**Background**

Parents, schools and gift shops want a cheap toy that lets children from about eight see sunlight stored and used. The product is a solar-powered buildable truck kit: a toy truck that opens into a charging station, and a small car that runs on the energy. The child builds it, plays with it on a table or smooth floor, and rebuilds it many times.

**Goals**

- Opened, the station holds its solar panel at least 80 mm above the table and tilts it by at least 40° toward a low sun.
- The car starts on a smooth floor in half of full sun.
- It also runs indoors on stored energy, for at least one minute per charge.
- The station charges that store within three minutes in full sun, or within 30 seconds from ordinary household cells. The supply is 3 V.
- The truck stays shut when it is picked up by either side.

**Constraints**

- 200,000 kits a year. Cost matters more than anything except safety.
- The shut truck, with everything on it, fits in 130 x 65 x 55 mm.
- Children assemble it by hand, without tools, screws or liquid glue. Self-adhesive parts are allowed, and soldered parts come finished.
- No latch, plug or clip needs more than 15 N.
- The car survives a hand pressing down on it with 20 N.
- Neither source may be able to overcharge the store, and a shorted lead must not stay live.
- Dry indoor use, and outdoors in fine weather. The toy safety rules of the countries of sale apply.

The designer's answer:

**What the brief comes down to**

The shut truck may be 55 mm high, yet its panel must stand at 80 mm. The car must move on a few tens of milliwatts. Everything else must be cheap to mould and safe to snap together.

**1. Open the whole truck, not just its roof**

A roof hatch with a folding mast is the simpler layout. The panel's face lies at 46.5 mm in the shut truck and a 34.5 mm mast raises it by 27.3 mm, which gives 74 mm: too low. A mast of about 43 mm would just reach 80 mm with the panel level, and one of about 60 mm would keep its lower edge there when it tilts by 45°, but the batteries would still need a door of their own. So the truck splits lengthwise, and its halves fold down onto their flanks. The halves are 32 mm deep at their feet, and lying down they lift the central spine by 21.4 mm. The panel's face then stands at 95 mm.

**2. Two hinge lines**

The dummy wheels hang 5 mm below the hinges. About a single central line they would swing 5 mm past the centre plane and collide. With lines 5.6 mm either side of centre they stop 0.6 mm short of it. Each half has two eyes in forks of the spine. A staple-shaped link at each end carries both hinge pins and ties the spine's halves together. A heel stops each half at 90°, and a springy pawl holds it there.

**3. A parallelogram mast**

With the truck open and the mast still folded, the panel's face lies at 68 mm. Tilting it by 45° drops its lower edge by 14 mm, so it has to rise by 80 + 14 - 68 = 26 mm. A telescope would have to fit in the 20 mm between the spine's floor and the folded head, so two tubes would come apart before they got there. A single hinged arm folds flat, but turns the panel by 78° with it. A mast and a post, both 34.5 mm between pivots, keep the head level without a second adjustment. The ram beside them slides by 11 mm and is there for looks. A finger in the spine clicks the mast upright. When the truck shuts, a rib of the right half locks it down.

**4. One solar module for every build**

A panel for each build would multiply a bought part. One 34 x 26 mm panel, 2 V and 40 mA, sits in a carrier whose two legs snap onto the head or the car by shallow cones. A pip clicks every 22.5°. The module weighs about 6 g with its centre some 16 mm from the tilt axis, so the click must hold 0.059 N x 16 mm = 0.9 N mm. It should give 3 to 4 N mm, still to be tested.

**5. Store the energy in a capacitor**

A small rechargeable battery needs charge control. A 3 V, 1 F double-layer capacitor with a diode doesn't, as long as its sources stay low enough: ordinary alkaline cells should leave it at about 2.9 V and the panel at about 2.1 V. The car draws about 15 mA and runs down to 0.8 V:

- after a quick charge, 1 F x 2.1 V / 0.015 A = 140 s;
- after a solar charge, 1 F x 1.3 V / 0.015 A = 87 s.

The capacitor clips into the head to charge, then plugs into the car in place of the panel.

**6. AAA cells in the left half**

Two AAA cells in a stock holder, 13 mm high, reach from 9.2 to 22.2 mm off the centre plane, just inside the trailer's side at 22.6 mm. AA cells, 14.5 mm across on the same floor, would reach 25.4 mm and push the side out for no gain: a full charge takes 1 F x 2.9 V = 2.9 C, and an AAA cell holds about 3,600 C. The holder's resettable fuse is there to throttle a shorted lead.

**7. A drive for 40 mA**

A common iron-cored toy motor idles on more current than this panel gives. A 6 x 12 mm coreless motor idles at 5 mA and gives 1.5 mN m/A. Rolling should take about 0.07 mN m at the axle.

- Direct drive in full sun: 35 mA x 1.5 = 0.053 mN m. It doesn't start.
- 5 to 1 at 90%, full sun: 0.24 mN m.
- The same in half sun: 15 mA x 1.5 x 5 x 0.9 = 0.10 mN m. It starts.

One stage is enough: 7 and 35 teeth of module 0.3. The gear dips through the floor and clears the ground by 2.1 mm.

**8. Axles for a heavy hand**

The solar module lies almost over the rear axle. A 20 N press on its rail, 15.3 mm off centre, puts 20 x (19.75 + 15.3) / 39.5 = 18 N on one rear wheel, 6.25 mm outside its bearing. On a 1.5 mm axle that is 112 N mm / 0.33 mm³ = 340 MPa, more than the 300 MPa or so at which the model's C10C yields when cold-drawn. The axles need stronger wire, ordered with a yield strength above that stress. A 1.0 mm axle would see over 1,000 MPa and stay bent. The axles run in moulded holes of 1.65 mm; under a 20 g car ball bearings would only add cost.

**9. A roof catch a child can open**

The loaded station weighs about 85 g, or 0.83 N. Two barbs 1.0 mm high drop behind a ridge on the other roof, and both roofs give. The lead-in slopes at 35° and the holding face at 45°, so it shuts more easily than it opens. I expect it to open at 7 to 10 N, to be tested. A tongue behind the cab and a tapered dowel at the tail stop the left half from sinking away from the catch.

**10. Leads that survive tugging**

All connectors share one two-pin pattern, so panel, batteries and capacitor fit together. The holder's 200 mm lead weaves through two 1.35 mm slots, which squeeze its two 0.8 mm wires. It crosses the spine through a window, and each wire takes a turn round a bollard in the charging plug. The plug parks on a peg.

**How each family is made**

- *Housings, links, carrier, nose and hubs:* ABS, injection moulded. 200,000 kits pay for the moulds, and clips and dowels cost nothing more per piece. Walls are mostly 1.2 to 1.4 mm with about 1° of draft. Barbs are formed through windows, so they need no side cores. Bores that lie across the mould's opening do need them: in the truck halves' hinge eyes, the spine's forks, the nose and the ram's barrel.
- *Truck halves:* trailer, cab, chassis and wheels in one moulding each.
- *Gear and pinion:* acetal on nylon, moulded and fed through the middle so that they shrink round.
- *Axles:* steel wire, knurled where hubs and gear press on.
- *Tyres:* natural rubber, compression moulded.
- *Windows:* black PET film. The side windows are die-cut flat; the windscreens are thermoformed.
- *Pads:* die-cut adhesive foam.
- *Bought:* panel, capacitor module, holder, AAA cells, motor, connectors. The motor board is a small printed circuit.

**Putting it together**

1. Hook the ram's rod on the post and slide on its barrel.
2. Close the head's halves over mast and post, then the spine's halves over their feet. Clip in the capacitor and the solar module.
3. Stick on the films and hook the loaded holder into the left half.
4. Weave the holder's lead through its slots and set the left half in the forks. Pass the bare connector through the spine's window, then close the plug round it.
5. Press the plug on its peg in the right half, set that half in the forks and push in the two hinge links.
6. For the car, lay the motor, geared axle, board and nose in the left case and close the right one. Add the front axle, then the wheels.

To change the AAA cells, open the truck and unhook the holder, since they face the truck's side. The capacitor and solar module pull off by hand.

**Check against the brief**

The model that follows still lacks four changes asked for below, another capacitor, a cover for the AAA cells, a cut-off for a shorted lead and stronger axle wire, and mustn't be released before it has them all.

- Shut size: met, about 116 x 64 x 48 mm of 130 x 65 x 55 mm.
- Panel height: met by calculation, 95 mm with the panel level. Tilted by 45°, its middle stays at 95 mm but its lower edge drops by 14 mm. With halves 28 mm deep that edge would hang at 77 mm, 3 mm too low. The feet on both flanks therefore stand 4 mm further out: that lifts the edge to 77 + 4 = 81 mm and makes the shut truck 56 + 8 = 64 mm wide, of 65 allowed. Whether the play in hinges and mast leaves the edge above 80 mm is to be measured. Tilt: met, with a click at 45° and a stop at 46° against 40° asked; to tilt it the other way, the module is clipped on the other way round.
- Start in half sun: met by calculation; rolling drag to be tested.
- Run time: met by calculation, 87 s after a solar charge, or 69 s if the capacitor is 20% under its rating, against 60 s; the 15 mA hangs on the rolling drag.
- Charging: about two minutes of sun, or 13 seconds on cells to reach nine tenths; to be tested. The quick charge starts near 0.5 A, above the fuse's 0.17 A rating, so early tripping must be ruled out.
- Overcharge: met for the panel, 2.1 V against 3 V. Alkaline AAA cells leave only about 0.1 V in hand, so the freshest are to be tested; with lithium AAA cells, at up to 3.6 V a pair, it is missed. The capacitor must give way to a double-layer one of 1 F rated for at least 3.6 V, whose room, price and resistance, which slows the quick charge, are still open. Shorted lead: missed, since a tripped resettable fuse still conducts. Staying hot takes about 0.5 W, so 0.5 W / 3.1 V = 0.16 A flows while the short lasts. The holder needs a cut-off that stays open, still to be chosen; to be tested are both the fuse's time and the current that it still passes once tripped.
- Stays shut: to be tested; 7 N expected against 0.83 N of weight.
- 15 N limit: to be tested. The solar module is the closest, at about 13 N to pull off.
- 20 N on the car: missed by calculation until the axles get stronger wire, and then to be tested. The rear axle sees about 340 MPa with the hand on the module's rail; bearings, hubs and carrier are in the same path.
- Assembly by hand: to be tested, above all pressing hubs on knurled axles. Gear and pinion should come already pressed on.
- Toy safety: missed, since the AAA cells have no cover of their own. The holder must get a cover that snaps shut by hand but opens only with a tool, and the left half's side must move out to make room for it. The cover's catch and thickness are still to be worked out; the feet stand 6 mm outside that side, so there is room within the truck's width. The rest is to be tested.
- Supply: met, 2 x 1.5 V = 3 V.
- Rebuilding many times: not shown; the clips' strain is to be worked out and their wear tested.
- Fine weather outdoors: not shown; the heat that ABS and capacitor reach in full sun is to be checked against their limits.
- Cost: not costed; pieces and moulds must be priced before release.

Trade-offs I accept: the truck's wheels don't turn, one solar module can't serve station and car together, and there is no switch, so the car stops only when it is shaded, unplugged or run down.

design.py (build123d, millimetres) builds the pieces and their assembly, and ends with product, the parts list, where each made piece names the folder of its shop programs. Its other words: bodies: what moves as one, the first standing still; joins: how the copies of a body hold; joints: a tree, each at 0 in the pose drawn; loose: taken away before the rest moves; stops: copies that meet at the end of a range; loops: pins that close a linkage; couples: gears, screws, belts and cables; followers: pushed along until they touch; cables: drawn only; order: each copy with the way it comes from, and how far; show: about six seconds of the product at work; limbs: a latch, tab or flap that bends as part of its piece; yearly: how many are made in a year; spec: the ratings, loads, sizes and flows of such a product; drives: what moves each axis. Part 1 of 3:

FILE: design.py
"""Solar truck kit: the station shut as a truck, the station opened, and the solar car."""

import math
from functools import cache
from types import SimpleNamespace

from build123d import *


# A station's x runs from tail to nose and z is up. Halves are drawn as the right one, and "depth"
# is the distance from the centre plane. Outlines are corners: (u, v) or (u, v, radius).

# ---- All mouldings
WALL, RIB, DRAFT = 1.3, 1.2, 1.0
PLAY = 0.2  # clearance of pivots
SNUG = 0.1  # gap round a dowel, and round a piece that two halves close on
GRIP = 0.02  # interference on the axles and the motor's shaft, to which their knurls add 0.1
CRUSH = 0.09  # interference of the ribs that grip the motor, and of the pegs for the charging plug
PEG_D, PEG_LENGTH, BOSS_D = 2.0, 2.4, 4.0  # dowels that locate two halves
CLIP_WIDTH, BARB = 2.0, 0.5  # clips hold two halves shut; each has its x, z, thickness, and the depths of wall and ledge
PIVOT_D = 3.0
RIGHT, LEFT = -1, 1

# ---- Truck shells
SHELL_WALL, ROOF = 1.4, 43.2
HINGE_Y, HINGE_Z, OPEN_ANGLE = 5.6, 5.0, 90
KNUCKLE_R, KNUCKLE_HEEL, KNUCKLE_ROOT = 3.0, 3.25, (19.4, 22.6)  # the heel under its eye stops an opened shell
PAWL_X, PAWL_ROOT, PAWL_THICK, PAWL_LIFT = (104.0, 105.6), 18.0, 2.3, 0.7  # the finger that clicks behind a tooth of the spine when a shell is open
PAWL_REACH = 0.6  # past the hinge's line: it stays bent on the tooth's back, and presses the heel on its stop
FLOOR_Z, FLOOR_EDGE = 3.2, 9.2
WHEEL_X, WHEEL_Z = (15, 28, 70.5, 95), 5.75
WHEEL_FACE = (24.2, 24.2, 24.6, 25.0)  # depth of each dummy wheel's face
WHEEL_DISH = [(5.55, 0, 1.1), (3.8, 0, 0.4), (3.5, -0.9), (1.7, -0.9), (1.6, 0.6, 0.6), (0, 0.6)]  # radius, and height over that face
WHEEL_ARCH = [(5.3, 20), (6.1, 24.8, 0.6), (7.4, 24.6, 1), (9.4, 20)]  # radius, depth
FOOT_DEPTH = 32.0  # the opened halves stand on the vent block and the two domes, which keep the tilted panel's lower edge above 80
TRAILER_END, CAB_START, BAND_DEPTH = 83.6, 86.5, 24.0
TRAILER_SECTION = [(-3, ROOF + 0.05), (21.3, 42.8, 1.2), (25, 40.4, 0.8), (25, 38), (BAND_DEPTH, 37.3), (BAND_DEPTH, 29.4), (26, 28, 0.6), (26, 21, 0.6), (21.3, 14), (21.3, 9), (-3, 9)]
TAIL_SIDE, TAIL_BLEND = [(-1.8, 43.4, 14.5), (100, 64), (100, 0), (-1.8, 12.4, 14.5)], 11.0
TAIL_LIP = (-2.5, 22.0, 23.6, 10.0)  # x, lower and upper z, depth
ROOF_STRIP = [(75.8, 42), (82.2, 42), (82.2, 43.6), (75.8, 43.6)]
ROOF_OPENING = [(13.6, -1), (13.9, 17.2, 2), (62.1, 17.2, 2), (62.4, -1)]
REAR_OPENING = [(-1, -1), (FLOOR_EDGE, -1), (FLOOR_EDGE, 7.5), (5.8, 11), (5.8, 19), (4, 21), (-1, 21.1)]
BUMPER_NOTCH = [(-1, 1), (10.5, 1), (10.5, 5), (9, 6.8), (-1, 7)]
NECK_SIDE, NECK_DEPTH = [(79, 9), (91, 9), (91, 39.8), (79, 39.8)], 20.6
NECK_RIBS = (31.6, 34.2)
CHASSIS_SIDE, CHASSIS_DEPTH = [(4.2, FLOOR_Z), (103, FLOOR_Z), (103, 16.8), (4.2, 16.8)], 19.8
SKIRT_SIDE = [(-1, 7), (7.2, 3.9), (9.8, 8.4), (31, 8.4), (35.5, 3.9), (57, 3.9), (62.8, 9.4), (62.8, 13.2), (-1, 13.2)]
SKIRT_PLAN, SKIRT_DEPTH = [(0.4, -3), (2.2, 25.9, 6), (70, 25.9), (70, -3)], 25.3
SKIRT_ROOM = [(33, 6.4), (35.7, 3.4), (57, 3.4), (62.4, 8.8), (62.4, 13.4), (33, 13.4)]
BUMPER_ROOM = [(2.2, 6.4), (9.6, 6.4), (9.6, 13.5), (2.2, 13.5)]
WING_ROOM = [(5.6, 9.4), (36, 9.4), (36, 12.1), (5.6, 12.1)]  # over the rear wheels
SKIRT_STEP = [(37.5, 14.5), (39.5, 10.3), (50, 10.3), (53.5, 14.5)]
TAIL_LAMP = [(-2, 8.2), (6, 8.2, 0.9), (6, 10.6, 0.9), (-2, 10.6)]
PIPE_X, PIPE_Z, PIPE_D, PIPE_DEPTH, PIPE_COLLARS = (59.5, 79.5), 13.2, 2.8, 24.0, (59.2, 75.4)
BAND_POCKET = [(66.3, 29.6), (74.4, 29.6), (74.4, 37.1), (66.3, 37.1)]
BAND_FLOOR = [(68.4, 30.2), (74.1, 30.2), (74.1, 36.8), (68.4, 36.8)]
BAND_SLOT = [(69.3, 31.4), (73, 31.4), (73, 36.1), (69.3, 36.1)]
VENT_SIDE, VENT_GROOVES = [(11.8, 15.8, 0.6), (23.4, 15.8, 0.6), (21.8, 22.5, 1), (12.6, 22.5, 0.6)], (14.8, 18.6)
LEFT_DOMES = ((29, 19.5, 4.2), (77, 19.5, 3.6))  # x, z, radius
REAR_ARCH_R = 6.1
PILLAR_SECTION, PILLAR_END = [(-2, 42.25), (22.2, 41.8, 0.8), (24.8, 39.7, 0.6), (24.8, 37.7), (24.1, 37), (24.1, 27), (-2, 27)], 94.0
CAB_ROOF, SCREEN_TOP, BROW, SCREEN_FOOT = 42.0, 106.0, (114.0, 31.5), (109.2, 22.5)
SCREEN_R, BROW_R, SCREEN_DEPTH, SCREEN_SWEEP = 15.0, 2.4, 16.8, 3.0
DOOR_X, DOOR_DEPTH, DOOR_ANGLE, DOOR_BEVEL = 93.5, 22.6, 10.0, 1.3
DOOR_WINDOW = [(97, 31.4), (101, 29.4), (104, 35.4), (100, 37.4)]
DOOR_HANDLE = [(94.9, 24.4), (97.2, 24.4), (96, 26.7), (93.6, 26.7)]
BELT_LEVELS = (
    (-2, [(86.7, 17), (92.5, 17), (95, 15.8), (116, 16.3), (116, 23.4), (100.6, 25.7), (97.6, 30.1), (86.7, 30.1)]),
    (21, [(87.1, 17.4), (92.7, 17.4), (95.2, 16.2), (116, 16.7), (116, 22.8), (100.3, 25.3), (97.3, 29.7), (87.1, 29.7)]),
    (26.4, [(87.7, 21.1), (93.6, 21.1), (96.4, 17.2), (116, 18.2), (116, 21.4), (98.4, 23.9), (96, 27.9), (87.7, 27.9)]),
)
BELT_PLAN = [(80, -3), (80, 26), (96.5, 26), (107.8, 21.6, 4), (110.2, 10, 30), (111.2, -3)]
FENDER_PLAN = [(76.5, -12, 7.5), (76.5, 19.5, 7.5), (89, 24.3, 12), (108, 23.6, 10.5), (112.2, 8, 26), (113.6, -12, 7.5)]
FENDER_SIDE = [(75, 2.8), (100, 2.8), (116, 3.8), (116, 9.6), (106.5, 12.4, 6), (100.5, 15.2, 8), (81.5, 15.2, 4), (75, 10)]
FENDER_GROOVES = ([(78, 7.2), (85.5, 5.4), (87.8, 5.4), (87.8, 6.4), (85.6, 6.4), (78, 8.2)], [(99.5, 6.0), (104.4, 7.3, 0.3), (104.4, 8.2, 0.3), (99.5, 6.9)])
FOG_LAMP, FOG_LAMP_SUNK, GROOVE = [(105, 6.2, 0.9), (109.3, 6.2), (108.8, 8.6), (105.8, 8.6, 0.9)], 1.1, 0.45
FOG_LAMP_BACK = [(103.9, 2), (110.4, 2), (110.4, 13), (106.6, 13), (106.6, 9.6), (104.6, 9.6)]  # the wall is thicker here
LAMP_PLAN = [(86, -3), (86, 20.3), (104, 20.3, 4), (108.2, 10), (108.7, -3)]
GRILLE_PLAN = [(104, -3), (104, 12.5), (106.8, 12.5), (109.8, 9.6), (110.7, -3)]
GRILLE_SLOTS = ((14.2, 1.7, 8.2), (19.2, 1.1, 6.7))  # z, height, depth
VISOR_PLAN = [(86.9, -1), (87.2, 9.6), (97, 9.2, 4), (98.7, -1)]
ROOF_SEAMS, SEAM_WIDTH, SEAM_DEPTH = (12.4, 63.6), 0.5, 0.2
CATCH_X, CATCH_LENGTH, CATCH_WING, CATCH_RIDGE, CATCH_GAP = 66.0, 7.0, 2.0, 0.8, 0.05
CATCH_BARB, CATCH_HOLD, CATCH_LEAD = 1.0, 45, 35  # the barb's height, and the slopes of its holding face and its lead-in
ROOF_TONGUE_X, ROOF_TONGUE = 84.5, [(20, 36.1), (-2, 36.5), (-2, 37.2), (-1, 38.0), (0, 38.3), (0, 39), (20, 39)]  # it carries the left half at the stiff neck, so that this can't sink from under the catch while both roofs stay free to give
DOWEL_AT, DOWEL_TAPER = (1.2, 31.0), 15  # it locates the shells at the tail, and tapers because it enters along an arc
KEEPER_X, KEEPER = 18.1, [(26, 25.3), (8.1, 25.55), (7.5, 26.0), (7.5, 28.5), (26, 32)]  # the right shell's rib that shuts over the head's lug and locks the folded mast
SHUT_RIB_X, SHUT_RIB = 12.7, [(FLOOR_EDGE, 1.3), (23, 1), (23, 12.3), (20.9, 12.5), (20.9, 14.4), (8.02, 14.2), (8.02, 11), (FLOOR_EDGE, 9)]  # a shut shell stops with it on the spine's ring

# ---- Window films
FILM = 0.3
SCREEN_FILM_START, SCREEN_FILM_END, SCREEN_FILM_DEPTH = (98.7, CAB_ROOF), (110.4, 24.8), (0.15, 16.6)  # on the roof, under the brow
SCREEN_SLOPE = math.degrees(math.atan2(SCREEN_FILM_START[1] - SCREEN_FILM_END[1], SCREEN_FILM_END[0] - SCREEN_FILM_START[0]))
SIDE_FILM = [(94.4, 30), (98.4, 30), (100.6, 26.2, 1), (107.6, 24.6, 0.6), (111.2, 31, 1.5), (104.6, 40, 12), (95.8, 40), (94.4, 38.4)]

# ---- Cell holder, in the left shell
HOLDER_X, HOLDER_Z, HOLDER_BACK = 38.3, 26.8, 9.2  # its middle, and the depth of its back
HOLDER_LENGTH, HOLDER_WIDTH, HOLDER_HEIGHT, HOLDER_PLAY = 52.0, 24.0, 13.0, 0.25  # stock 2 x AAA holder, which may be 52.5 x 24.5
HOLDER_FLOOR, HOLDER_SIDE, HOLDER_END = 1.7, 9.0, 1.6
HOLDER_HOLES, HOLDER_HOLE_D = 14.0, 3.0  # its two mounting holes
CELL_D, CELL_LENGTH, CELL_PITCH, TROUGH_D = 10.3, 44.3, 11.2, 10.7  # IEC R03, which may be 10.5 across
HOOK_X, HOOK_WIDTH, HOOK_WINDOW = 38.0, 5.4, 2.2
HOLDER_PAD, HOLDER_PAD_X = (12.0, 4.5, 2.0), (25, 51)
WIRE_D, PINCH = 0.8, 1.35  # a slot of this width squeezes two wires side by side
LEAD_SLOTS, LEAD_RIB_DEPTH = ((27.5, 12.0), (21.8, 8.2)), 6.4  # z and depth where the holder's lead weaves out and back through the rib at its tail

# ---- Spine and hinge links
SPINE_X, SPINE_Z, SPINE_IN, SPINE_OUT = (11.2, 98.8), 3.4, 5.4, 6.7
SPINE_SIDE = [(SPINE_X[0], SPINE_Z), (SPINE_X[1], SPINE_Z), (SPINE_X[1], 12.5, 1.5), (84, 14.5, 2), (77, 21.2, 3), (60, 21.2), (44, 19.5), (22, 19.5), (19.6, 22.4, 0.6), (16.4, 22, 1), (SPINE_X[0], 16.4, 2)]
SPINE_ROOM = [(12.5, 4.7), (97.5, 4.7), (97.5, 30), (19.8, 30), (19.8, 21.1), (17, 20.7), (12.5, 15.9)]
PLATE_SIDE, PLATE_DEPTH = [(43, 8, 3), (63, 8), (68, 12), (68, 18.5), (61, 24.4, 2), (43, 24.4, 2.5)], 7.7
PLATE_SLOT, SPINE_WINDOW = (46, 53, 20.6, 22.4), (24.5, 33.5, 8, 15.5)
RING_AT, RING_D, RING_DEPTH = (17.3, 13.2), 10.4, 8.0
SPINE_PEGS = ((21.5, 5.8), (72, 5.8))
SPINE_CLIPS = [(x, 8.3, 1.3, SPINE_IN, 3.7) for x in (30.5, 80)]
FORK, KNUCKLE_WIDTH, KEEL_Z = (1.5, 4.9, 6.7), 3.0, 0.7  # from each end of the spine: the slot for the knuckles, and the fork's tip
KNUCKLE_X = (SPINE_X[0] - FORK[1] + PLAY, SPINE_X[1] + FORK[0] + PLAY)
LINK_BAR, PRONG_Z, PRONG_THICK, PRONG_REACH, PRONG_BARB = 1.8, 4.7, 1.4, 4.0, 0.7

# ---- Mast, post and ram: a parallelogram that keeps the head level
MAST_FOOT, POST_FOOT, RAM_FOOT, ARM = (58.0, 13.5), (72.0, 17.0), (93.0, 9.5), 34.5
MAST_SWING = 78  # from upright to folded
MAST_HALF, MAST_R, MAST_BOW, MAST_BEND = 3.8, 3.3, 3.0, (10, 21)  # it bows forward between these heights
MAST_REST, MAST_HEEL = 16.0, 7.0  # along the mast: the boss that it lies on, and the heel that stops it upright
MAST_NIB = [(0, -MAST_HEEL), (4.2, -MAST_HEEL), (4.6, -5.5), (MAST_R - 0.3, -3.1)]  # on the heel's left side
DETENT, DETENT_ANGLE = (7.7, 8.8, -0.7, 1.7), 42  # the spine's finger that the nib clicks past: outward from the mast's foot, and round it
POST_IN, POST_OUT, POST_R, POST_SLOT, POST_TIE = 4.05, 5.25, 3.5, 2.5, 4.5
POST_FRONT = [(4.5, 6), (4.5, 24), (5.7, 26.5, 1), (5.7, 30, 1), (POST_R, 33)]
POST_BACK = [(-POST_R, 30), (-4.5, 28), (-4.5, 18), (-2.8, 16), (-2.8, 10), (-POST_R, 8)]
POST_BRIDGE = (31.5, 35.5)
RAM_PIN, RAM_PIN_D = (3.5, 28.0), 2.4  # on the post: ahead, along
RAM_FLATS = 1.4  # the rod's eye passes them only while it stands square to the post
BARREL_D, BARREL_LENGTH, BARREL_COLLAR, ROD_D, EYE_R = 4.2, 23.0, (17.0, 20.0), 1.9, 2.4
BORE_FLOOR, BORE_MOUTH_D, BORE_DRAFT = 4.0, 2.3, 0.5
EYE_HALF = 2.7  # the rod's eye is wide enough to keep the rod in the slot between the post's flanges
ROD_TAPER = 7.5  # the end of the rod that never leaves the barrel follows the bore's draft


def swung(foot, ahead, along, angle):
    """Where a point of the mast or post lies, (x, z), when it leans back by angle."""
    c, s = math.cos(math.radians(angle)), math.sin(math.radians(angle))
    return foot[0] + ahead * c - along * s, foot[1] + ahead * s + along * c


def ram(angle):
    """The ram's length and its lean toward the tail."""
    x, z = swung(POST_FOOT, *RAM_PIN, angle)
    return math.dist((x, z), RAM_FOOT), math.degrees(math.atan2(RAM_FOOT[0] - x, z - RAM_FOOT[1]))


# ---- Head, drawn where it lies in the shut truck
ELBOW, POST_TOP = swung(MAST_FOOT, 0, ARM, MAST_SWING), swung(POST_FOOT, 0, ARM, MAST_SWING)
TILT_X, TILT_Z = (29.3, 46.7), 29.5  # the carrier clips on either way round
HEAD_OUT = 7.2
HEAD_SIDE = [(17.5, 24.9), (48, 24.9, 7), (54, 32, 8), (52.5, 39, 4), (46.7, 42), (45.3, 42), (41.8, 37), (35.2, 37), (31.7, 42), (29.3, 42), (22.5, 39.5, 6), (17.5, 34.4, 2)]
HEAD_ROOM = [(18.8, 26.2), (31, 26.2), (31, 15), (60, 15), (60, 45), (26.5, 45), (26.5, 39.6), (23.2, 38.3), (18.8, 33.9)]
HEAD_RINGS = ((31.0, 5.6, 3.2), (26.9, 3.4, 1.4))  # z, outside, bore
HEAD_LUG = [(17.3, 23.3), (20.2, 23.3), (20.2, 25.3), (17.3, 25.3)]  # the tilted carrier's leg stops on it
EAR_LEAD = 0.7  # a bevel leads each ear of the folding head in between the spine's walls
HEAD_PEGS, HEAD_CLIP = ((22, 29.4), (33.2, 29.3)), (25, 35.4, 1.8, HEAD_OUT - WALL, 3.4)
TILT_RANGE = {"station": 46, "truck": 132}  # on each of TILT_X: until the carrier meets the head's lug, or the ram
CLICK_AT, CLICK_STEP = (-3.2, -2.7), 22.5  # a pip on the right leg clicks from dimple to dimple
CLICK_DEPTH, CLICK_TIP, CLICK_SLOPE = 0.6, 0.3, 45
GUIDE_WIDTH, GUIDE_DEPTH, GUIDE_Z = 2.4, 0.4, (35.0, 42.0)  # a ramp leads each stub down to its seat
MODULE_AT, MODULE_D, MODULE_LENGTH = (38.5, 35.5), 7.2, 14.0  # the rechargeable cell
MODULE_DROP = 1.3  # its plug and socket lie this far off its axis, so that on the car it clears the carrier's nose
MODULE_RIBS, MODULE_BARB, MODULE_HOLD = (43.2, 46.7), 0.8, 55  # each has a ledge under the cell's socket, and over it a barb of this height and slope

# ---- Solar module, about its tilt axis, nose toward +x
DECK_Z, DECK_TOP = 12.7, 14.0
DECK_PLAN = [(12, 8.6), (2.5, 8.6), (2.5, 12.4), (-22.5, 12.4), (-22.5, 15.4), (-27, 15.2), (-27, 9), (-31.5, 7)]
RAIL_OUT = [(14.8, 11.3), (10.6, 15), (5, 16.2), (0.3, 16.2), (-2.2, 15.3), (-16.5, 15.3), (-18, 16.2), (-26, 16.2), (-32.2, 14.2)]
RAIL_SIDE = [(15.5, 9.7), (14.2, 13.4, 4), (11, 16.5, 6), (5, 18.4, 6), (-16, 18), (-18.5, 18.8, 3), (-24, 18.6, 4), (-30.8, 16, 2), (-32.4, DECK_Z), (-20, DECK_Z), (-17, 14.8), (0, 14.8), (5.2, 9.7)]
RAIL_RIB, RAIL_RIBS = [(11, DECK_Z), (13.6, DECK_Z), (15, 15), (13.2, 15), (13.2, DECK_TOP), (11, DECK_TOP)], (-8.2, -14.2)
PANEL_RIB, PANEL_RIBS = [(13.2, 14.8), (15, 14.8), (15, 18), (14.2, 18), (13.2, 16.4)], (-0.7, -4.7)
LEG_IN, LEG_OUT = 7.35, 8.7
STUB, STUB_D, STUB_SLOPE, STUB_BORE = 0.7, 3.2, 40, 2.0  # cones: they spread the legs as the module is pushed on or pulled off
LEG_SIDE = [(-4.1, -3.5), (4.15, -3.5), (14, 9.7), (11.5, 13), (-7, 13), (-4.3, 9)]
NOSE_RIB = [(14.8, 9.7), (14.4, 12.6, 4), (10.7, 16), (10.7, DECK_Z), (13.3, 9.7)]
NOSE_STOP, NOSE_STOP_HALF, ARCH_HALF = [(10.7, DECK_Z), (14.3, DECK_Z), (13.5, 16.4, 2.2), (10.8, 17.2)], 3.4, 2.2
SHELF_PLAN = [(6.2, 8.2), (6.2, 15.3), (10.3, 14.4), (14.6, 10.6), (14.8, ARCH_HALF), (13.4, ARCH_HALF), (13.4, 8.2)]
TAIL_STOP, TAIL_STOP_HALF = [(0, DECK_Z), (-0.1, 18), (-1.3, 18, 0.6), (-3, 15.2), (-6.8, DECK_TOP), (-6.9, DECK_Z)], 2.6  # from the panel's tail
PANEL, PANEL_X = (34.0, 26.0, 2.5), -6.5
PANEL_PAD, PANEL_PAD_X = (5.0, 16.0, 0.5), (7.0, -10.0)
LEAD_X, LEAD_WINDOW = -20.5, (-22.8, -17.0, 4)  # from x, to x, half width
LEAD_BEAD, LEAD_JAWS, JAW_Z = (3.0, 5.0, 1.2), (-17.0, -13.5), 11.0  # resin over the panel's solder joints, and two jaws that pinch its lead

# ---- Connectors, JST PH two-pin pattern, and the charging plug
SOCKET, SOCKET_MOUTH, PIN_PITCH = (4.5, 5.9, 6.0), (3.3, 4.8, 4.8), 2.0
FLANGE, PIN_LENGTH, PIN_OFFSET = 1.8, 3.4, 0.55  # the socket's pins stand 1.7 from one face and 2.8 from the other
PLUG_PLAN, PLUG_HALF = [(0, 4.2), (-1.5, 5), (-13.5, 5), (-20, 3)], 4.5
PLUG_SIDE = [(-21, -3), (1, -3), (1, 6), (-9, 6), (-21, 2.4)]
PLUG_GROOVE = [(-19.6, 2.45), (-14.2, 4.1), (-9, 4.1), (-9, 6), (-19.6, 6)]
PLUG_GROOVES, PLUG_BAND = 1.3, -3.2
PLUG_CLIP, LEAD_PINCH = (-12.9, -1.85, 1.0, PLUG_HALF - WALL, 1.6), 0.65  # the shut halves pinch the lead's cover to this
PLUG_BRIDGE = 1.0  # the legs of the clips' bridges reach back into the side walls
BOLLARD_X, BOLLARD_D = -7.3, 4.2  # each wire takes a turn round it
BOLLARD_BORE, BOLLARD_RELIEF, BOLLARD_SLIT = 2.3, (2.5, 3.5), 1.0  # past a wider mouth, its slit bore springs on a peg of the right shell
PARK, STOW = (12.4, 25.0, 2.5), (56.0, 24.4, 19.0)  # x, z and depth of the plug's two posts: ready for use, and stowed in the shut truck
PARK_WIDTH, PARK_PEG = (8.4, 4.4), 7.0  # the post at root and top, and its peg's length

# ---- Solar car: x from the rear axle toward the nose
WHEELBASE, AXLE_Z, AXLE_D, AXLE_LENGTH = 40.0, 7.5, 1.5, 40.0
BEARING_D = 1.65  # the axles run straight in the mouldings, at 0.02 MPa and 0.2 m/s at most
CASE_X, CASE_Z, CASE_HALF = (-5.0, 28.6), (2.8, 18.5), 12.5
DECK_X, PEDESTAL_TOP = (3.3, 29.2), 26.3
CAR_TILT = (7.2, 21.95)
FRONT_BLOCK, TAIL_PEG = (35.8, 15.7, 22.3, 2.7), (-7.6, 14.3, 10.1, 2.4)
VENT_X, VENT_Z, VENT_WIDTH, VENT_SLANT = (4.4, 12.4, 20.4), (7.7, 13.0), 3.2, 4.8
CASE_PEGS = ((17.4, 5.4), (14, 16.0), (-2.2, 15.9))
CASE_WEB = (0.9, 1.8)  # half the width and the reach of the webs that join two dowels' bosses to the floor and to the tail's corner
CASE_CLIPS = [(x + 1, VENT_Z[0] + 0.3, 1.5, CASE_HALF - WALL, 2.0) for x in VENT_X[1:]]  # moulded through the vents
BEARING_OUT, BLISTER_R = 13.5, 7.0
GEAR_SLOT = [(-3.9, 2), (3.9, 2), (3.9, 3.3), (4.7, 4.4), (-4.7, 4.4), (-3.9, 3.3)]  # the gear dips through the floor, and clears the ground by 2
MODULE, PINION_TEETH, GEAR_TEETH, SHIFT, BACKLASH = 0.3, 7, 35, 0.45, 0.09
MOTOR_D, MOTOR_LENGTH, SHAFT_D, SHAFT_LENGTH, MOTOR_FACE, MOTOR_ANGLE = 6.0, 12.0, 0.8, 4.0, -2.2, 30
CENTRES = MODULE * (PINION_TEETH + GEAR_TEETH) / 2
MOTOR_AT = (CENTRES * math.cos(math.radians(MOTOR_ANGLE)), AXLE_Z + CENTRES * math.sin(math.radians(MOTOR_ANGLE)))
CRADLE_ANGLES = (90, 215, 325)
GEAR_Y, GEAR_WIDTH, GEAR_HUB, PINION_Y, PINION_WIDTH = -3.1, 2.0, 4.5, -2.6, 3.0
BOARD, BOARD_AT, SOCKET_X = (14.0, 11.4, 1.0), (20.7, 20.5), 24.5
MOTOR_PADS, WIRE_HOLE_D, CAPACITOR_X = (-4.6, 1.5), 0.8, -1.5  # on the board
SCOOP_PLAN, SCOOP_Z = [(29, 10.2), (49, 11.2, 6), (55.6, 4.5, 5)], (3.0, 10.4)
SCOOP_STEP, SCOOP_NOTCH = 0.5, [(9.4, 4.0), (11, 5.2)]  # the ledge round its waist, and (z, depth) of the dip in its front rim
SCOOP_RIM = [(27, 6), (35.5, 6), (37.6, AXLE_Z), (WHEELBASE + 2.4, AXLE_Z), (45, SCOOP_Z[1])]
RIDGE_SIDE, RIDGE_HALF = [(28.9, 15.3), (39.5, 15.5, 9), (49.5, 5), (49.5, 3.6), (28.9, 3.6), (28.8, AXLE_Z)], 3.0
RIDGE_FLANK = [(RIDGE_HALF + 0.1, 3), (RIDGE_HALF - 0.15, 15), (RIDGE_HALF - 0.9, 16)]
TUNNEL_R, TUNNEL_HALF = 2.1, 7.4  # the axle's cover, open underneath between the two bearings
TONGUE_Z, TONGUE_HEAD = (7.5, 10.4), 4.4
TYRE_D, TYRE_WIDTH, TYRE_BORE = 15.0, 5.5, 10.7  # stretched over the rim
RIM_D, RIM_WIDTH, HUB_D, HUB_LENGTH, HUB_GAP = 11.0, 4.0, 3.4, 8.8, 0.2
SPOKES, SPOKE_WIDTH, SPOKE_DEPTH = 3, 1.1, 2.0
KEY_HEIGHT = 0.5  # the spokes run on over the rim and drive the tyre

# ---- How the three stand on the table
TRUCK = Location()
STATION = Location((96, 118, FOOT_DEPTH - HINGE_Y - HINGE_Z), (0, 0, 180))
CAR = Location((96, -76, 0), (0, 0, -90))


# ---------------------------------------------------------------- Sketches
def lean(height, angle=DRAFT):
    return abs(height) * math.tan(math.radians(angle))


def outline(corners, inset=0.0):
    """A flat face through the corners, with their radii, moved inward by inset."""
    area = sum(p[0] * q[1] - p[1] * q[0] for p, q in zip(corners, [*corners[1:], corners[0]]))
    corners = list(corners if area > 0 else corners[::-1])
    spots, ends = [Vector(c[0], c[1]) for c in corners], []
    for k, corner in enumerate(corners):
        before, after = (spots[k] - spots[k - 1]).normalized(), (spots[(k + 1) % len(spots)] - spots[k]).normalized()
        turn = math.atan2(before.cross(after).Z, before.dot(after))
        inward = Vector(0, 0, 1).cross(before + after).normalized()
        tip = spots[k] + inward * inset / math.cos(turn / 2)
        if len(corner) == 2:
            ends.append((tip,))
            continue
        radius = max(corner[2] - math.copysign(1, turn) * inset, 0.15)
        run, rise = radius * math.tan(abs(turn) / 2), math.copysign(radius / math.cos(turn / 2) - radius, turn)
        ends.append((tip - before * run, tip + inward * rise, tip + after * run))
    edges = []
    for here, there in zip(ends, [*ends[1:], ends[0]]):
        if len(here) == 3:
            edges.append(Edge.make_three_point_arc(*here))
        edges.append(Edge.make_line(here[-1], there[0]))
    return Face(Wire(edges))


def box(u0, u1, v0, v1, radius=0):
    return [(u, v, radius) if radius else (u, v) for u, v in ((u0, v0), (u1, v0), (u1, v1), (u0, v1))]


def both_sides(corners):
    """A whole outline from its half."""
    return [*corners, *[(u, -v, *radius) for u, v, *radius in corners[::-1]]]


def side(corners, depth=0.0, inset=0.0):
    """A sketch of (x, z) at that depth; it extrudes outward."""
    return Plane.XZ.offset(depth) * outline(corners, inset)


def plan(corners, z=0.0, inset=0.0):
    """A sketch of (x, depth) at that height; it extrudes upward."""
    return Plane.XY.offset(z) * outline([(x, -depth, *radius) for x, depth, *radius in corners], inset)


def cross(corners, x=0.0, inset=0.0, skew=0.0):
    """A sketch of (depth, z) at that x; it extrudes forward. skew swings its outer edge forward, for draft."""
    return Location((x, 0, 0), (0, 0, skew)) * (Plane.YZ * outline([(-depth, z, *radius) for depth, z, *radius in corners], inset))


def drafted(sketch, corners, root, tip, inset=0.0, angle=DRAFT, bevel=0.0):
    """The sections of a prism that narrows from root to tip, with a bevel round its tip."""
    neck = tip - math.copysign(bevel, tip - root)
    narrow = inset + lean(neck - root, angle)
    return [sketch(corners, root, inset), sketch(corners, neck, narrow), *([sketch(corners, tip, narrow + bevel)] if bevel else [])]


def pin(diameter, root, tip, lead=0.0, angle=0.0):
    """The (radius, length) profile of a pin, boss or hole that narrows to its tip, with a lead-in."""
    end = diameter / 2 - lean(tip - root, angle)
    return [(0, root), (diameter / 2, root), *([(end, tip - math.copysign(lead, tip - root))] if lead else []), (end - lead, tip), (0, tip)]


def socket(diameter, mouth, floor, lead=0.2):
    """The profile of a hole with a lead-in at its mouth."""
    way = math.copysign(lead, floor - mouth)
    return [(0, mouth - way), (diameter / 2 + 2 * lead, mouth - way), (diameter / 2, mouth + way), (diameter / 2, floor), (0, floor)]


def about_y(x, z, profile):
    """Sketch and axis to revolve a (radius, depth) profile crosswise, at x and z."""
    return plan([(x + r, *rest) for r, *rest in profile], z), Axis((x, 0, z), (0, 1, 0))


def about_x(depth, z, profile):
    """Sketch and axis to revolve a (radius, x) profile lengthwise, at that depth and z."""
    return plan([(x, depth + r, *radius) for r, x, *radius in profile], z), Axis((0, -depth, z), (1, 0, 0))


def about_z(profile, x=0.0):
    """Sketch and axis to revolve a (radius, z) profile, at that x."""
    return side([(x + r, *rest) for r, *rest in profile]), Axis((x, 0, 0), (0, 0, 1))


def peg_and_socket(x, z, hand, root, gap=0.0, stout=False):
    """A boss from the wall at root to the seam: with the dowel on a right half, the socket on a left one."""
    with BuildPart() as part:
        revolve(*about_y(x, z, pin((BOSS_D if stout or hand == LEFT else PEG_D + 0.6) + 2 * lean(root - gap, 0.6), root, gap, angle=0.6)))
        if hand == RIGHT:
            revolve(*about_y(x, z, pin(PEG_D - SNUG, gap + 0.5, -gap - PEG_LENGTH, 0.3)))
        else:
            for profile in (socket(PEG_D, gap, gap + PEG_LENGTH + 0.3), pin(PEG_D - 0.2, gap, min(root - 0.3, 3 * PEG_D), angle=DRAFT)):
                revolve(*about_y(x, z, profile), mode=Mode.SUBTRACT)
    return part.part


def clip(hand, x, z, thickness, wall, ledge, back=0.7):
    """A barbed arm from the wall of a right half, or the bridge in a left half behind whose ledge it catches; its legs reach back past the arm."""
    half, low, catch = CLIP_WIDTH / 2, z - thickness, -ledge - SNUG
    with BuildPart() as part:
        if hand == RIGHT:
            arm = [(wall + 0.3, z), (catch, z), (catch, z + BARB), (catch - 0.4, z + BARB), (catch - 1.3, z - 0.2), (catch - 1.3, low), (wall + 0.3, low - lean(wall + ledge, 1.5))]
            loft([cross(arm, x - half, skew=-0.6), cross(arm, x + half, skew=0.6)], ruled=True)
        else:
            loft(drafted(side, box(x - half - 1.5, x + half + 1.5, low - back, z + 1.2), wall + 0.3, ledge - 1.3, angle=0.6), ruled=True)
            loft(drafted(side, box(x - half - 0.3, x + half + 0.3, low - 2, z + SNUG), ledge - 1.4, wall + 0.4, angle=0.6), ruled=True, mode=Mode.SUBTRACT)
    return part.part


def clip_window(hand, x, z, _, wall, ledge):
    """The slot through which a clip's barb or ledge is moulded, and the barb is pushed free."""
    half, end = CLIP_WIDTH / 2 + 0.15, ledge if hand == LEFT else -ledge - SNUG
    with BuildPart() as part:
        loft(drafted(side, box(x - half, x + half, z, z + 1.25), wall + 2.5, end, -lean(wall + 2.5 - end, 0.6), 0.6), ruled=True)
    return part.part


# ---------------------------------------------------------------- Truck shells
def cab_side(depth):
    """The cab's profile, which is swept back and down as it runs outward."""
    back, down = math.copysign(lean(depth, SCREEN_SWEEP), depth), math.copysign(lean(depth), depth)
    front = [SCREEN_FOOT, (*BROW, BROW_R), (SCREEN_TOP, CAB_ROOF, SCREEN_R)]
    return [(CAB_START + down, 18 + down), (SCREEN_FOOT[0] - back, 18 + down), *[(x - back, z - down, *r) for x, z, *r in front], (CAB_START + down, CAB_ROOF - down)]


def door_plane(inset=0.0):
    normal = Vector(math.sin(math.radians(DOOR_ANGLE)), -math.cos(math.radians(DOOR_ANGLE)), 0)
    along = Vector(0, 0, 1).cross(normal)
    return Plane(Vector(DOOR_X, -DOOR_DEPTH, 0) - along * DOOR_X - normal * inset, along, normal)


@cache
def trailer(w):
    """The trailer's body, w inside its skin."""
    with BuildPart() as part:
        loft(drafted(side, TAIL_SIDE, -2, 26.6 - w, w, 1.5), ruled=True)
        fillet([e for e in part.faces().sort_by(Axis.Y)[0].edges() if e.center().X < TRAILER_END], TAIL_BLEND - w)
        nose = [cross(TRAILER_SECTION, TRAILER_END - w, w, -DRAFT)] if w else [cross(TRAILER_SECTION, TRAILER_END - 0.9, 0, -DRAFT), cross(TRAILER_SECTION, TRAILER_END, 0.7, -DRAFT)]
        loft([cross(TRAILER_SECTION, -4, w), *nose], ruled=True, mode=Mode.INTERSECT)
    return part.part


@cache
def fender(w):
    """Front fender and bumper."""
    with BuildPart() as part:
        extrude(plan(FENDER_PLAN, 2.2 + w, w), 14.2 - 2 * w)
        fillet(part.edges().group_by(Axis.Z)[-1], 7 - w)
        fillet(part.edges().group_by(Axis.Z)[0], 3.5 - w)
        loft(drafted(side, FENDER_SIDE, -2, 26, w), ruled=True, mode=Mode.INTERSECT)
    return part.part


def cab(w):
    """The cab with its belt, which runs from the door round the chin."""
    with BuildPart() as part:
        loft([side(corners, depth, min(w, 1.1) if depth > 26 else w) for depth, corners in BELT_LEVELS], ruled=True)
        extrude(plan(BELT_PLAN, 10, w), 25, mode=Mode.INTERSECT)
        eave = SCREEN_DEPTH - w / 2
        loft([side(cab_side(-2), -2, w), side(cab_side(eave), eave, w), door_plane(w) * outline(cab_side(SCREEN_DEPTH), DOOR_BEVEL + w / 2)], ruled=True)
        extrude(plan(LAMP_PLAN, 8 + w, w), 12)
        if not w:
            extrude(plan(GRILLE_PLAN, 9), 9)
            loft([cross(PILLAR_SECTION, CAB_START - 0.1, 0, DRAFT), cross(PILLAR_SECTION, PILLAR_END - 0.7, 0, -DRAFT), cross(PILLAR_SECTION, PILLAR_END, 0.5, -DRAFT)], ruled=True)
    return part.part


def chassis(w):
    """Floor, skirt, rear bumper and dummy wheels, which run in under the floor as hollow rollers."""
    with BuildPart() as part:
        if w:
            loft(drafted(side, SKIRT_ROOM, -2, SKIRT_DEPTH - w - 0.3, w + 0.2, 0.6), ruled=True)
            loft(drafted(side, BUMPER_ROOM, -2, 22.5 - w, w, 0.6), ruled=True)
            loft(drafted(side, WING_ROOM, 15, SKIRT_DEPTH - 1.1 - w, (w - SHELL_WALL) / 2, 0.6), ruled=True)
        else:
            loft([*drafted(side, SKIRT_SIDE, -2, SKIRT_DEPTH - 2.2, -0.45), side(SKIRT_SIDE, SKIRT_DEPTH, 1.1)], ruled=True)
            extrude(plan(SKIRT_PLAN, 1), 15, mode=Mode.INTERSECT)
            with BuildPart(mode=Mode.SUBTRACT):
                loft(drafted(side, TAIL_LAMP, 27, 15), ruled=True)
                extrude(plan(SKIRT_PLAN, 1, 0.6), 15, mode=Mode.SUBTRACT)
            loft(drafted(side, SKIRT_STEP, 26, SKIRT_DEPTH - 1.9, angle=10), ruled=True, mode=Mode.SUBTRACT)
            for x, face in zip(WHEEL_X[:2], WHEEL_FACE):
                revolve(*about_y(x, WHEEL_Z - 0.8, pin(2 * REAR_ARCH_R, SKIRT_DEPTH + 0.5, face - 0.3, angle=20)), mode=Mode.SUBTRACT)
        loft(drafted(side, CHASSIS_SIDE, -2, CHASSIS_DEPTH - w, w, 0.6), ruled=True)
        for x, face in zip(WHEEL_X, WHEEL_FACE):
            tyre = [(0, FLOOR_EDGE - 0.2), (WHEEL_Z, FLOOR_EDGE - 0.2), *[(r, face + proud, *radius) for r, proud, *radius in WHEEL_DISH]]
            revolve(*about_y(x, WHEEL_Z, pin(2 * (WHEEL_Z + 0.2 - w), -2, face - 0.8 - w, angle=0.7) if w else tyre))
    return part.part


def front_wing():
    """The fender with its wheel arch, grooves and fog lamp."""
    x = WHEEL_X[-1]
    with BuildPart() as part:
        add(fender(0))
        revolve(plan([(x + r, *rest) for r, *rest in WHEEL_ARCH], WHEEL_Z), Axis((x, 0, WHEEL_Z), (0, -1, 0)), 180)
        for sunk, outlines in ((GROOVE, FENDER_GROOVES), (FOG_LAMP_SUNK, [FOG_LAMP])):
            with BuildPart(mode=Mode.SUBTRACT):
                for corners in outlines:
                    loft(drafted(side, corners, 27, 12), ruled=True)
                add(fender(sunk), mode=Mode.SUBTRACT)
    return part.part


def shell_trim():
    """The pipe over the second wheel, roof strip, visor, tail lip and the ribs behind the cab."""
    lip_x, lip_low, lip_high, lip_depth = TAIL_LIP
    (start, end), r = PIPE_X, PIPE_D / 2
    with BuildPart() as part:
        extrude(cross([(19, PIPE_Z - r - 0.1), (PIPE_DEPTH, PIPE_Z - r, r - 0.1), (PIPE_DEPTH, PIPE_Z + r, r - 0.1), (19, PIPE_Z + r + 0.1)], start), end - start + 1)
        extrude(plan([(start, 18), (start, PIPE_DEPTH + 0.1), (end, PIPE_DEPTH + 0.1, 3.5), (end + 0.3, 18)], PIPE_Z - PIPE_D), 2 * PIPE_D, mode=Mode.INTERSECT)
        for x in PIPE_COLLARS:
            loft(drafted(side, box(x, x + 1.8, PIPE_Z - r - 0.5, PIPE_Z + r + 0.5, 0.7), 19, PIPE_DEPTH + 0.5, bevel=0.4), ruled=True)
        loft(drafted(side, ROOF_STRIP, -1, 21, bevel=0.5), ruled=True)
        loft([plan(VISOR_PLAN, 41), plan(VISOR_PLAN, 42.6), plan(VISOR_PLAN, 43, 0.4)], ruled=True)
        loft([*drafted(side, box(lip_x, 0.8, lip_low, lip_high), -1, lip_depth - 3), side(box(lip_x + 1.4, 0.6, lip_low + 0.3, lip_high - 0.5), lip_depth)], ruled=True)
        for z in NECK_RIBS:
            loft(drafted(side, box(TRAILER_END - 1.2, CAB_START + 1.2, z, z + 1.3), 20, 22.2), ruled=True)
    return part.part


@cache
def shell_room(w):
    """The room in a shell, w inside its skin."""
    with BuildPart() as part:
        add(fender(w))
        # The wall follows the fog lamp
        with BuildPart(mode=Mode.SUBTRACT):
            loft(drafted(side, FOG_LAMP_BACK, 27, 13, (SHELL_WALL - w) / 2, -0.6), ruled=True)
            add(fender(w + FOG_LAMP_SUNK - 0.2), mode=Mode.SUBTRACT)
        loft(drafted(side, NECK_SIDE, -2, NECK_DEPTH - w, w), ruled=True)
        add([trailer(w), cab(w), chassis(w)])
        # It also follows the pocket in the band and the step in the skirt
        loft(drafted(side, BAND_POCKET, 26, 22.2 - w, -w), ruled=True, mode=Mode.SUBTRACT)
        loft(drafted(side, [(x, min(z, 12.2)) for x, z in SKIRT_STEP], 26, SKIRT_DEPTH - 1.9 - w, -w), ruled=True, mode=Mode.SUBTRACT)
    return part.part


@cache
def shell_notches():
    """The openings in a shell's rim."""
    with BuildPart() as part:
        extrude(plan(ROOF_OPENING, 39.5), 6)
        extrude(cross(REAR_OPENING, -4), 10.2)
        extrude(cross(box(-1, FLOOR_EDGE, -1, 7.5), 4), 102)
        extrude(cross(BUMPER_NOTCH, 105), 10)
        for z, height, depth in GRILLE_SLOTS:
            extrude(cross([(-1, z - 0.15), (depth, z, 0.4), (depth, z + height, 0.4), (-1, z + height + 0.15)], 106), 8)
    return part.part


def knuckle(x, root):
    """A hinge's eye, on a rib that runs to the wall at root"""
    r, heel = KNUCKLE_R, HINGE_Z - KNUCKLE_HEEL
    under = [(HINGE_Y + 1.5, HINGE_Z - r), (HINGE_Y + 2.5, heel), (HINGE_Y + 4.6, heel), (15, FLOOR_Z + 0.8), (19, FLOOR_Z + 1), (root, FLOOR_Z + 1.3)]
    section = [(HINGE_Y - r, HINGE_Z - r, r - 0.05), *under, (root, HINGE_Z + r + 0.25), (HINGE_Y - r, HINGE_Z + r - 0.04, r - 0.05)]
    with BuildPart() as part:
        loft([cross(section, x + 0.05, skew=-0.6), cross(section, x + KNUCKLE_WIDTH - 0.05, skew=0.6)], ruled=True)
        revolve(*about_x(HINGE_Y, HINGE_Z, pin(PIVOT_D + PLAY, x - 1, x + KNUCKLE_WIDTH + 1)), mode=Mode.SUBTRACT)
    return part.part


def pawl():
    """The springy finger over the spine's front fork"""
    low = HINGE_Z + KNUCKLE_R + SNUG
    with BuildPart() as part:
        loft(drafted(side, box(*PAWL_X, low, low + PAWL_THICK), 24, HINGE_Y - PAWL_REACH, -lean(24 - HINGE_Y, 0.6), 0.6), ruled=True)
        add(fender(1.2), mode=Mode.INTERSECT)
    return part.part


def roof_seams():
    """A fine groove across the roof, behind and ahead of its opening."""
    with BuildPart() as part:
        for x in ROOF_SEAMS:
            extrude(plan(box(x - SEAM_WIDTH / 2, x + SEAM_WIDTH / 2, -1, 27), 40.6), 4)
        extrude(cross(TRAILER_SECTION, 0, SEAM_DEPTH), TRAILER_END, mode=Mode.SUBTRACT)
    return part.part


@cache
def shell_blank():
    """What both shells share: trailer, cab and chassis in one moulding."""
    with BuildPart() as part:
        loft(drafted(side, NECK_SIDE, -2, NECK_DEPTH), ruled=True)
        add([trailer(0), cab(0), front_wing(), chassis(0)])
        add(shell_trim())
        split(bisect_by=Plane.XZ, keep=Keep.TOP)
        add(shell_room(SHELL_WALL), mode=Mode.SUBTRACT)
        with BuildPart(mode=Mode.SUBTRACT):
            add(shell_notches())
            loft([side(BAND_POCKET, BAND_DEPTH + 0.3, -0.1), side(BAND_FLOOR, 22.2)], ruled=True)
            for corners in (BAND_SLOT, DOOR_WINDOW, DOOR_HANDLE):
                loft(drafted(side, corners, 27, 18, -0.1), ruled=True)
            add(roof_seams())
        add([pawl(), *[knuckle(x, root) for x, root in zip(KNUCKLE_X, KNUCKLE_ROOT)]])
        loft([cross(SHUT_RIB, SHUT_RIB_X + 0.1, skew=-0.6), cross(SHUT_RIB, SHUT_RIB_X + RIB - 0.1, skew=0.6)], ruled=True)
    return part.part


def shell_feet(w, hand):
    """The vent block of the right shell, or the two domes of the left one with the bay for the holder's lower edge."""
    with BuildPart() as part:
        if hand == LEFT:
            half, low = HOLDER_LENGTH / 2 + HOLDER_PLAY + SHELL_WALL, HOLDER_Z - HOLDER_WIDTH / 2 - HOLDER_PLAY - SHELL_WALL
            bay = box(HOLDER_X - half, HOLDER_X + half, low, low + 7)
            loft(drafted(side, bay, 19.5 - w, HOLDER_BACK + HOLDER_HEIGHT + SNUG + SHELL_WALL - w, w - 0.1), ruled=True)
            for x, z, r in LEFT_DOMES:
                revolve(*about_y(x, z, [(0, 20.5 - w), (r + 0.2 - w, 20.5 - w), (r - w, FOOT_DEPTH - w, r - 1 - w), (0, FOOT_DEPTH - w)]))
        else:
            loft(drafted(side, VENT_SIDE, 20.2 - w, FOOT_DEPTH - 1.3 * w, w - 1.2, 5, 0.6), ruled=True)
            for x in () if w else VENT_GROOVES:
                loft(drafted(side, box(x - 0.9, x + 0.9, 17, 21, 0.6), FOOT_DEPTH + 0.2, FOOT_DEPTH - 0.6, angle=20), ruled=True, mode=Mode.SUBTRACT)
    return part.part


def hook_windows():
    """The openings through which the holder's hooks are moulded."""
    with BuildPart() as part:
        for way in (-1, 1):
            edge = HOLDER_Z + way * (HOLDER_WIDTH / 2 + HOLDER_PLAY + 0.3)
            loft(drafted(side, box(HOOK_X - HOOK_WIDTH / 2 - 0.5, HOOK_X + HOOK_WIDTH / 2 + 0.5, edge, edge - way * (HOOK_WINDOW + 0.3)), 27, HOLDER_BACK - 0.05, angle=0.7), ruled=True)
    return part.part


def holder_seat():
    """Two hooks and two ribs that hold the cell holder; the rib at its tail has two slots that pinch its lead."""
    barb = -BARB - HOLDER_PLAY
    with BuildPart() as part:
        for way, root, span, tip in ((-1, 20.6, (19, 33), LEAD_RIB_DEPTH), (1, 23.9, (17, 27.5), RING_DEPTH + 0.4)):
            arm = [(root, 0), (HOLDER_BACK - 0.05, 0), (HOLDER_BACK - 0.05, barb), (HOLDER_BACK - 0.4, barb), (HOLDER_BACK - 1.7, 0.4), (HOLDER_BACK - 1.7, 1.3), (root, 1.7)]
            arm = [(depth, HOLDER_Z + way * (HOLDER_WIDTH / 2 + HOLDER_PLAY + out)) for depth, out in arm]
            loft([cross(arm, HOOK_X - HOOK_WIDTH / 2, skew=-0.6), cross(arm, HOOK_X + HOOK_WIDTH / 2, skew=0.6)], ruled=True)
            end = HOLDER_X + way * (HOLDER_LENGTH / 2 + HOLDER_PLAY)
            with BuildPart():
                loft(drafted(side, box(end + way * 0.02, end + way * (RIB + 0.4), *span), 25, tip, angle=0.6), ruled=True)
                add(trailer(SHELL_WALL / 2), mode=Mode.INTERSECT)
        for z, depth in LEAD_SLOTS:
            slot = box(HOLDER_X - HOLDER_LENGTH / 2 - 3, HOLDER_X - HOLDER_LENGTH / 2, z - PINCH / 2, z + PINCH / 2)
            loft(drafted(side, slot, LEAD_RIB_DEPTH - 0.1, depth + WIRE_D / 2, -lean(depth - LEAD_RIB_DEPTH, 0.6), 0.6), ruled=True, mode=Mode.SUBTRACT)
    return part.part


def park_post(x, z, top):
    """A cross-shaped post for the charging plug, whose peg holds it with about 10 N"""
    levels = list(zip((26, top), PARK_WIDTH, (RIB / 2 + 0.2, RIB / 2 - 0.05)))
    with BuildPart() as part:
        loft([side(box(x - wide / 2, x + wide / 2, z - thin, z + thin), depth) for depth, wide, thin in levels], ruled=True)
        loft([side(box(x - thin, x + thin, z - wide / 2, z + wide / 2), depth) for depth, wide, thin in levels], ruled=True)
        revolve(*about_y(x, z, pin(BOLLARD_RELIEF[0] + SNUG + 2 * lean(26 - top, 0.6), 26, top, angle=0.6)))
        add(trailer(SHELL_WALL / 2), mode=Mode.INTERSECT)
        revolve(*about_y(x, z, pin(BOLLARD_BORE + CRUSH, top, top - PARK_PEG, 0.4, 0.6)))
    return part.part

def catch_sizes():
    """The heights of the barb's tip and of the ridge's crest, and how far the barb's tip and the whole catch reach over the left roof."""
    low = ROOF + CATCH_GAP
    tip = CATCH_RIDGE + CATCH_GAP + lean(CATCH_BARB, 90 - CATCH_HOLD)
    return low, low + CATCH_BARB, tip, tip + 0.4 + lean(CATCH_BARB, 90 - CATCH_LEAD)


def roof_catch():
    """A tab that reaches over the left shell, with a barb under each wing; both roofs give as it clicks."""
    low, crest, tip, reach = catch_sizes()
    under, top = crest + CATCH_GAP, crest + CATCH_GAP + 1
    barb = [(-CATCH_RIDGE - CATCH_GAP, under + 0.3), (-CATCH_RIDGE - CATCH_GAP, crest), (-tip, low), (-tip - 0.4, low), (-reach, crest), (-reach, under + 0.3)]
    with BuildPart() as part:
        extrude(cross([(2.5, under), (-reach, under), (-reach, top - 0.4), (0.5 - reach, top - 0.08), (0, top), (1.9, top - 0.05), (2.5, top - 0.4)], CATCH_X), CATCH_LENGTH)
        extrude(cross(box(0, 2.5, ROOF - 0.5, under + 0.2), CATCH_X + CATCH_WING), CATCH_LENGTH - 2 * CATCH_WING)
        for x in (CATCH_X, CATCH_X + CATCH_LENGTH - CATCH_WING):
            extrude(cross(barb, x), CATCH_WING)
    return part.part


def shell_fittings(hand):
    """The dowel's boss at the tail; in the right shell also the mast's keeper and the roof's tongue."""
    (dowel_x, dowel_z), r = DOWEL_AT, PEG_D / 2 + SNUG
    with BuildPart() as part:
        if hand == LEFT:
            revolve(*about_y(*DOWEL_AT, pin(BOSS_D + 2 * lean(24, 0.6), 24, 0, angle=0.6)))
        else:
            rib = [(-3, dowel_z - r), (dowel_x + r, dowel_z - r, r - SNUG), (dowel_x + r, dowel_z + r, r - SNUG), (-3, dowel_z + r)]
            loft(drafted(side, rib, 24, 0, -lean(24, 0.6), 0.6), ruled=True)
            loft([cross(KEEPER, KEEPER_X + 0.1, skew=-0.6), cross(KEEPER, KEEPER_X + RIB - 0.1, skew=0.6)], ruled=True)
        add(trailer(SHELL_WALL / 2), mode=Mode.INTERSECT)
        if hand == RIGHT:
            loft([cross(ROOF_TONGUE, ROOF_TONGUE_X + 0.1, skew=-0.6), cross(ROOF_TONGUE, ROOF_TONGUE_X + RIB - 0.1, skew=0.6)], ruled=True)
    return part.part


def make_right_shell():
    with BuildPart() as part:
        add(shell_feet(0, RIGHT))
        add(trailer(SHELL_WALL / 2), mode=Mode.SUBTRACT)
        add(shell_blank())
        add(shell_feet(SHELL_WALL, RIGHT), mode=Mode.SUBTRACT)
        add([park_post(*PARK), park_post(*STOW), roof_catch(), shell_fittings(RIGHT)])
        revolve(*about_y(*DOWEL_AT, pin(PEG_D, 0, -PEG_D, angle=DOWEL_TAPER)))
    return part.part


def make_left_shell():
    _, crest, *_ = catch_sizes()
    with BuildPart() as part:
        add(shell_feet(0, LEFT))
        add(trailer(SHELL_WALL / 2), mode=Mode.SUBTRACT)
        add(shell_blank())
        add(shell_feet(SHELL_WALL, LEFT), mode=Mode.SUBTRACT)
        add([holder_seat(), shell_fittings(LEFT)])
        add(hook_windows(), mode=Mode.SUBTRACT)
        revolve(*about_y(*DOWEL_AT, pin(PEG_D + SNUG, -0.1, 3 * PEG_D, angle=DRAFT)), mode=Mode.SUBTRACT)
        # The roof catch's barbs drop behind this ridge
        foot = ROOF - 0.4
        extrude(cross([(0, foot), (0, crest), (CATCH_RIDGE, crest), (CATCH_RIDGE + lean(crest - foot, 90 - CATCH_HOLD), foot)], CATCH_X), CATCH_LENGTH)
        mirror(about=Plane.XZ, mode=Mode.REPLACE)
    return part.part


# ---------------------------------------------------------------- Window films
def screen_side(depth):
    """The cab's profile as (along, over) the windscreen's chord."""
    c, s = math.cos(math.radians(SCREEN_SLOPE)), math.sin(math.radians(SCREEN_SLOPE))
    moved = [(x - SCREEN_FILM_START[0], z - SCREEN_FILM_START[1], *radius) for x, z, *radius in cab_side(depth)]
    return [(x * c - z * s, x * s + z * c, *radius) for x, z, *radius in moved]


def screen_film(hand):
    """Half of the windscreen, standing on its chord; formed beforehand"""
    with BuildPart() as part:
        loft([side(screen_side(depth), depth, -FILM) for depth in SCREEN_FILM_DEPTH], ruled=True)
        loft([side(screen_side(depth), depth) for depth in (-1, SCREEN_DEPTH + 1)], ruled=True, mode=Mode.SUBTRACT)
        split(bisect_by=Plane.XY, keep=Keep.TOP)
        if hand == LEFT:
            mirror(about=Plane.XZ, mode=Mode.REPLACE)
    return part.part


def make_right_windscreen():
    return screen_film(RIGHT)


def make_left_windscreen():
    return screen_film(LEFT)


def side_film_outline(hand):
    return [(hand * (DOOR_X - x), z - SIDE_FILM[0][1], *radius) for x, z, *radius in SIDE_FILM]


def side_film(hand):
    """Flat, with its adhesive underneath."""
    with BuildPart() as part:
        extrude(outline(side_film_outline(hand)), FILM)
    return part.part


def make_right_window():
    return side_film(RIGHT)


def make_left_window():
    return side_film(LEFT)


# ---------------------------------------------------------------- Spine
def fork(end, way):
    """Two cheeks for a knuckle, on the keel that stops the opened shell"""
    r, (slot, cheek, tip) = KNUCKLE_R, [end + way * u for u in FORK]
    ear = [(0, HINGE_Z - r - 0.1), (HINGE_Y + r, HINGE_Z - r + 0.05, r - 0.1), (HINGE_Y + r, HINGE_Z + r - 0.05, r - 0.1), (0, HINGE_Z + r + 0.1)]
    tooth = [(HINGE_Y + r - 0.2, HINGE_Z - 0.1), (HINGE_Y + r + PAWL_LIFT, HINGE_Z + PAWL_LIFT + 0.1), (HINGE_Y + 1.7, HINGE_Z + 2.3)]
    with BuildPart() as part:
        for start, stop in ((end - way * WALL, slot), (cheek, tip)):
            loft([cross(ear, start, skew=way * 0.6), cross(ear, stop, skew=-way * 0.6)], ruled=True)
        keel = [(end, HINGE_Z - 2), (slot - way * 0.5, KEEL_Z), (tip, KEEL_Z), (tip, HINGE_Z + r + 0.1), (end - way * WALL / 2, HINGE_Z + r + 2.7)]
        loft(drafted(side, keel, 0, HINGE_Y - KNUCKLE_HEEL, 0.02), ruled=True)
        if way > 0:
            extrude(cross(tooth, cheek + 0.15), tip - cheek - 0.3)
    return part.part


def fork_bore(end, way):
    """The hole for a pin of the hinge link"""
    with BuildPart() as part:
        revolve(*about_x(HINGE_Y, HINGE_Z, socket(PIVOT_D + SNUG, end + way * FORK[2], end - way * 0.3, 0.15)))
    return part.part


def prong_way(end, way):
    """The channel for a hinge link's prong, and the hole in the floor that its barb drops into"""
    out, catch, top = end + way * (FORK[2] + 1), end - way * PRONG_REACH, PRONG_Z + PRONG_THICK + PRONG_BARB + PLAY + SNUG
    with BuildPart() as part:
        extrude(side([(out, PRONG_Z), (catch, PRONG_Z), (catch, SPINE_Z - 1), (catch - way * 2, SPINE_Z - 1), (catch - way * 2, top), (out, top)], -1), 1 + CLIP_WIDTH / 2 + SNUG)
    return part.part


def detent_section():
    return [swung(MAST_FOOT, round_it, -outward, DETENT_ANGLE) for outward, round_it in box(*DETENT)]
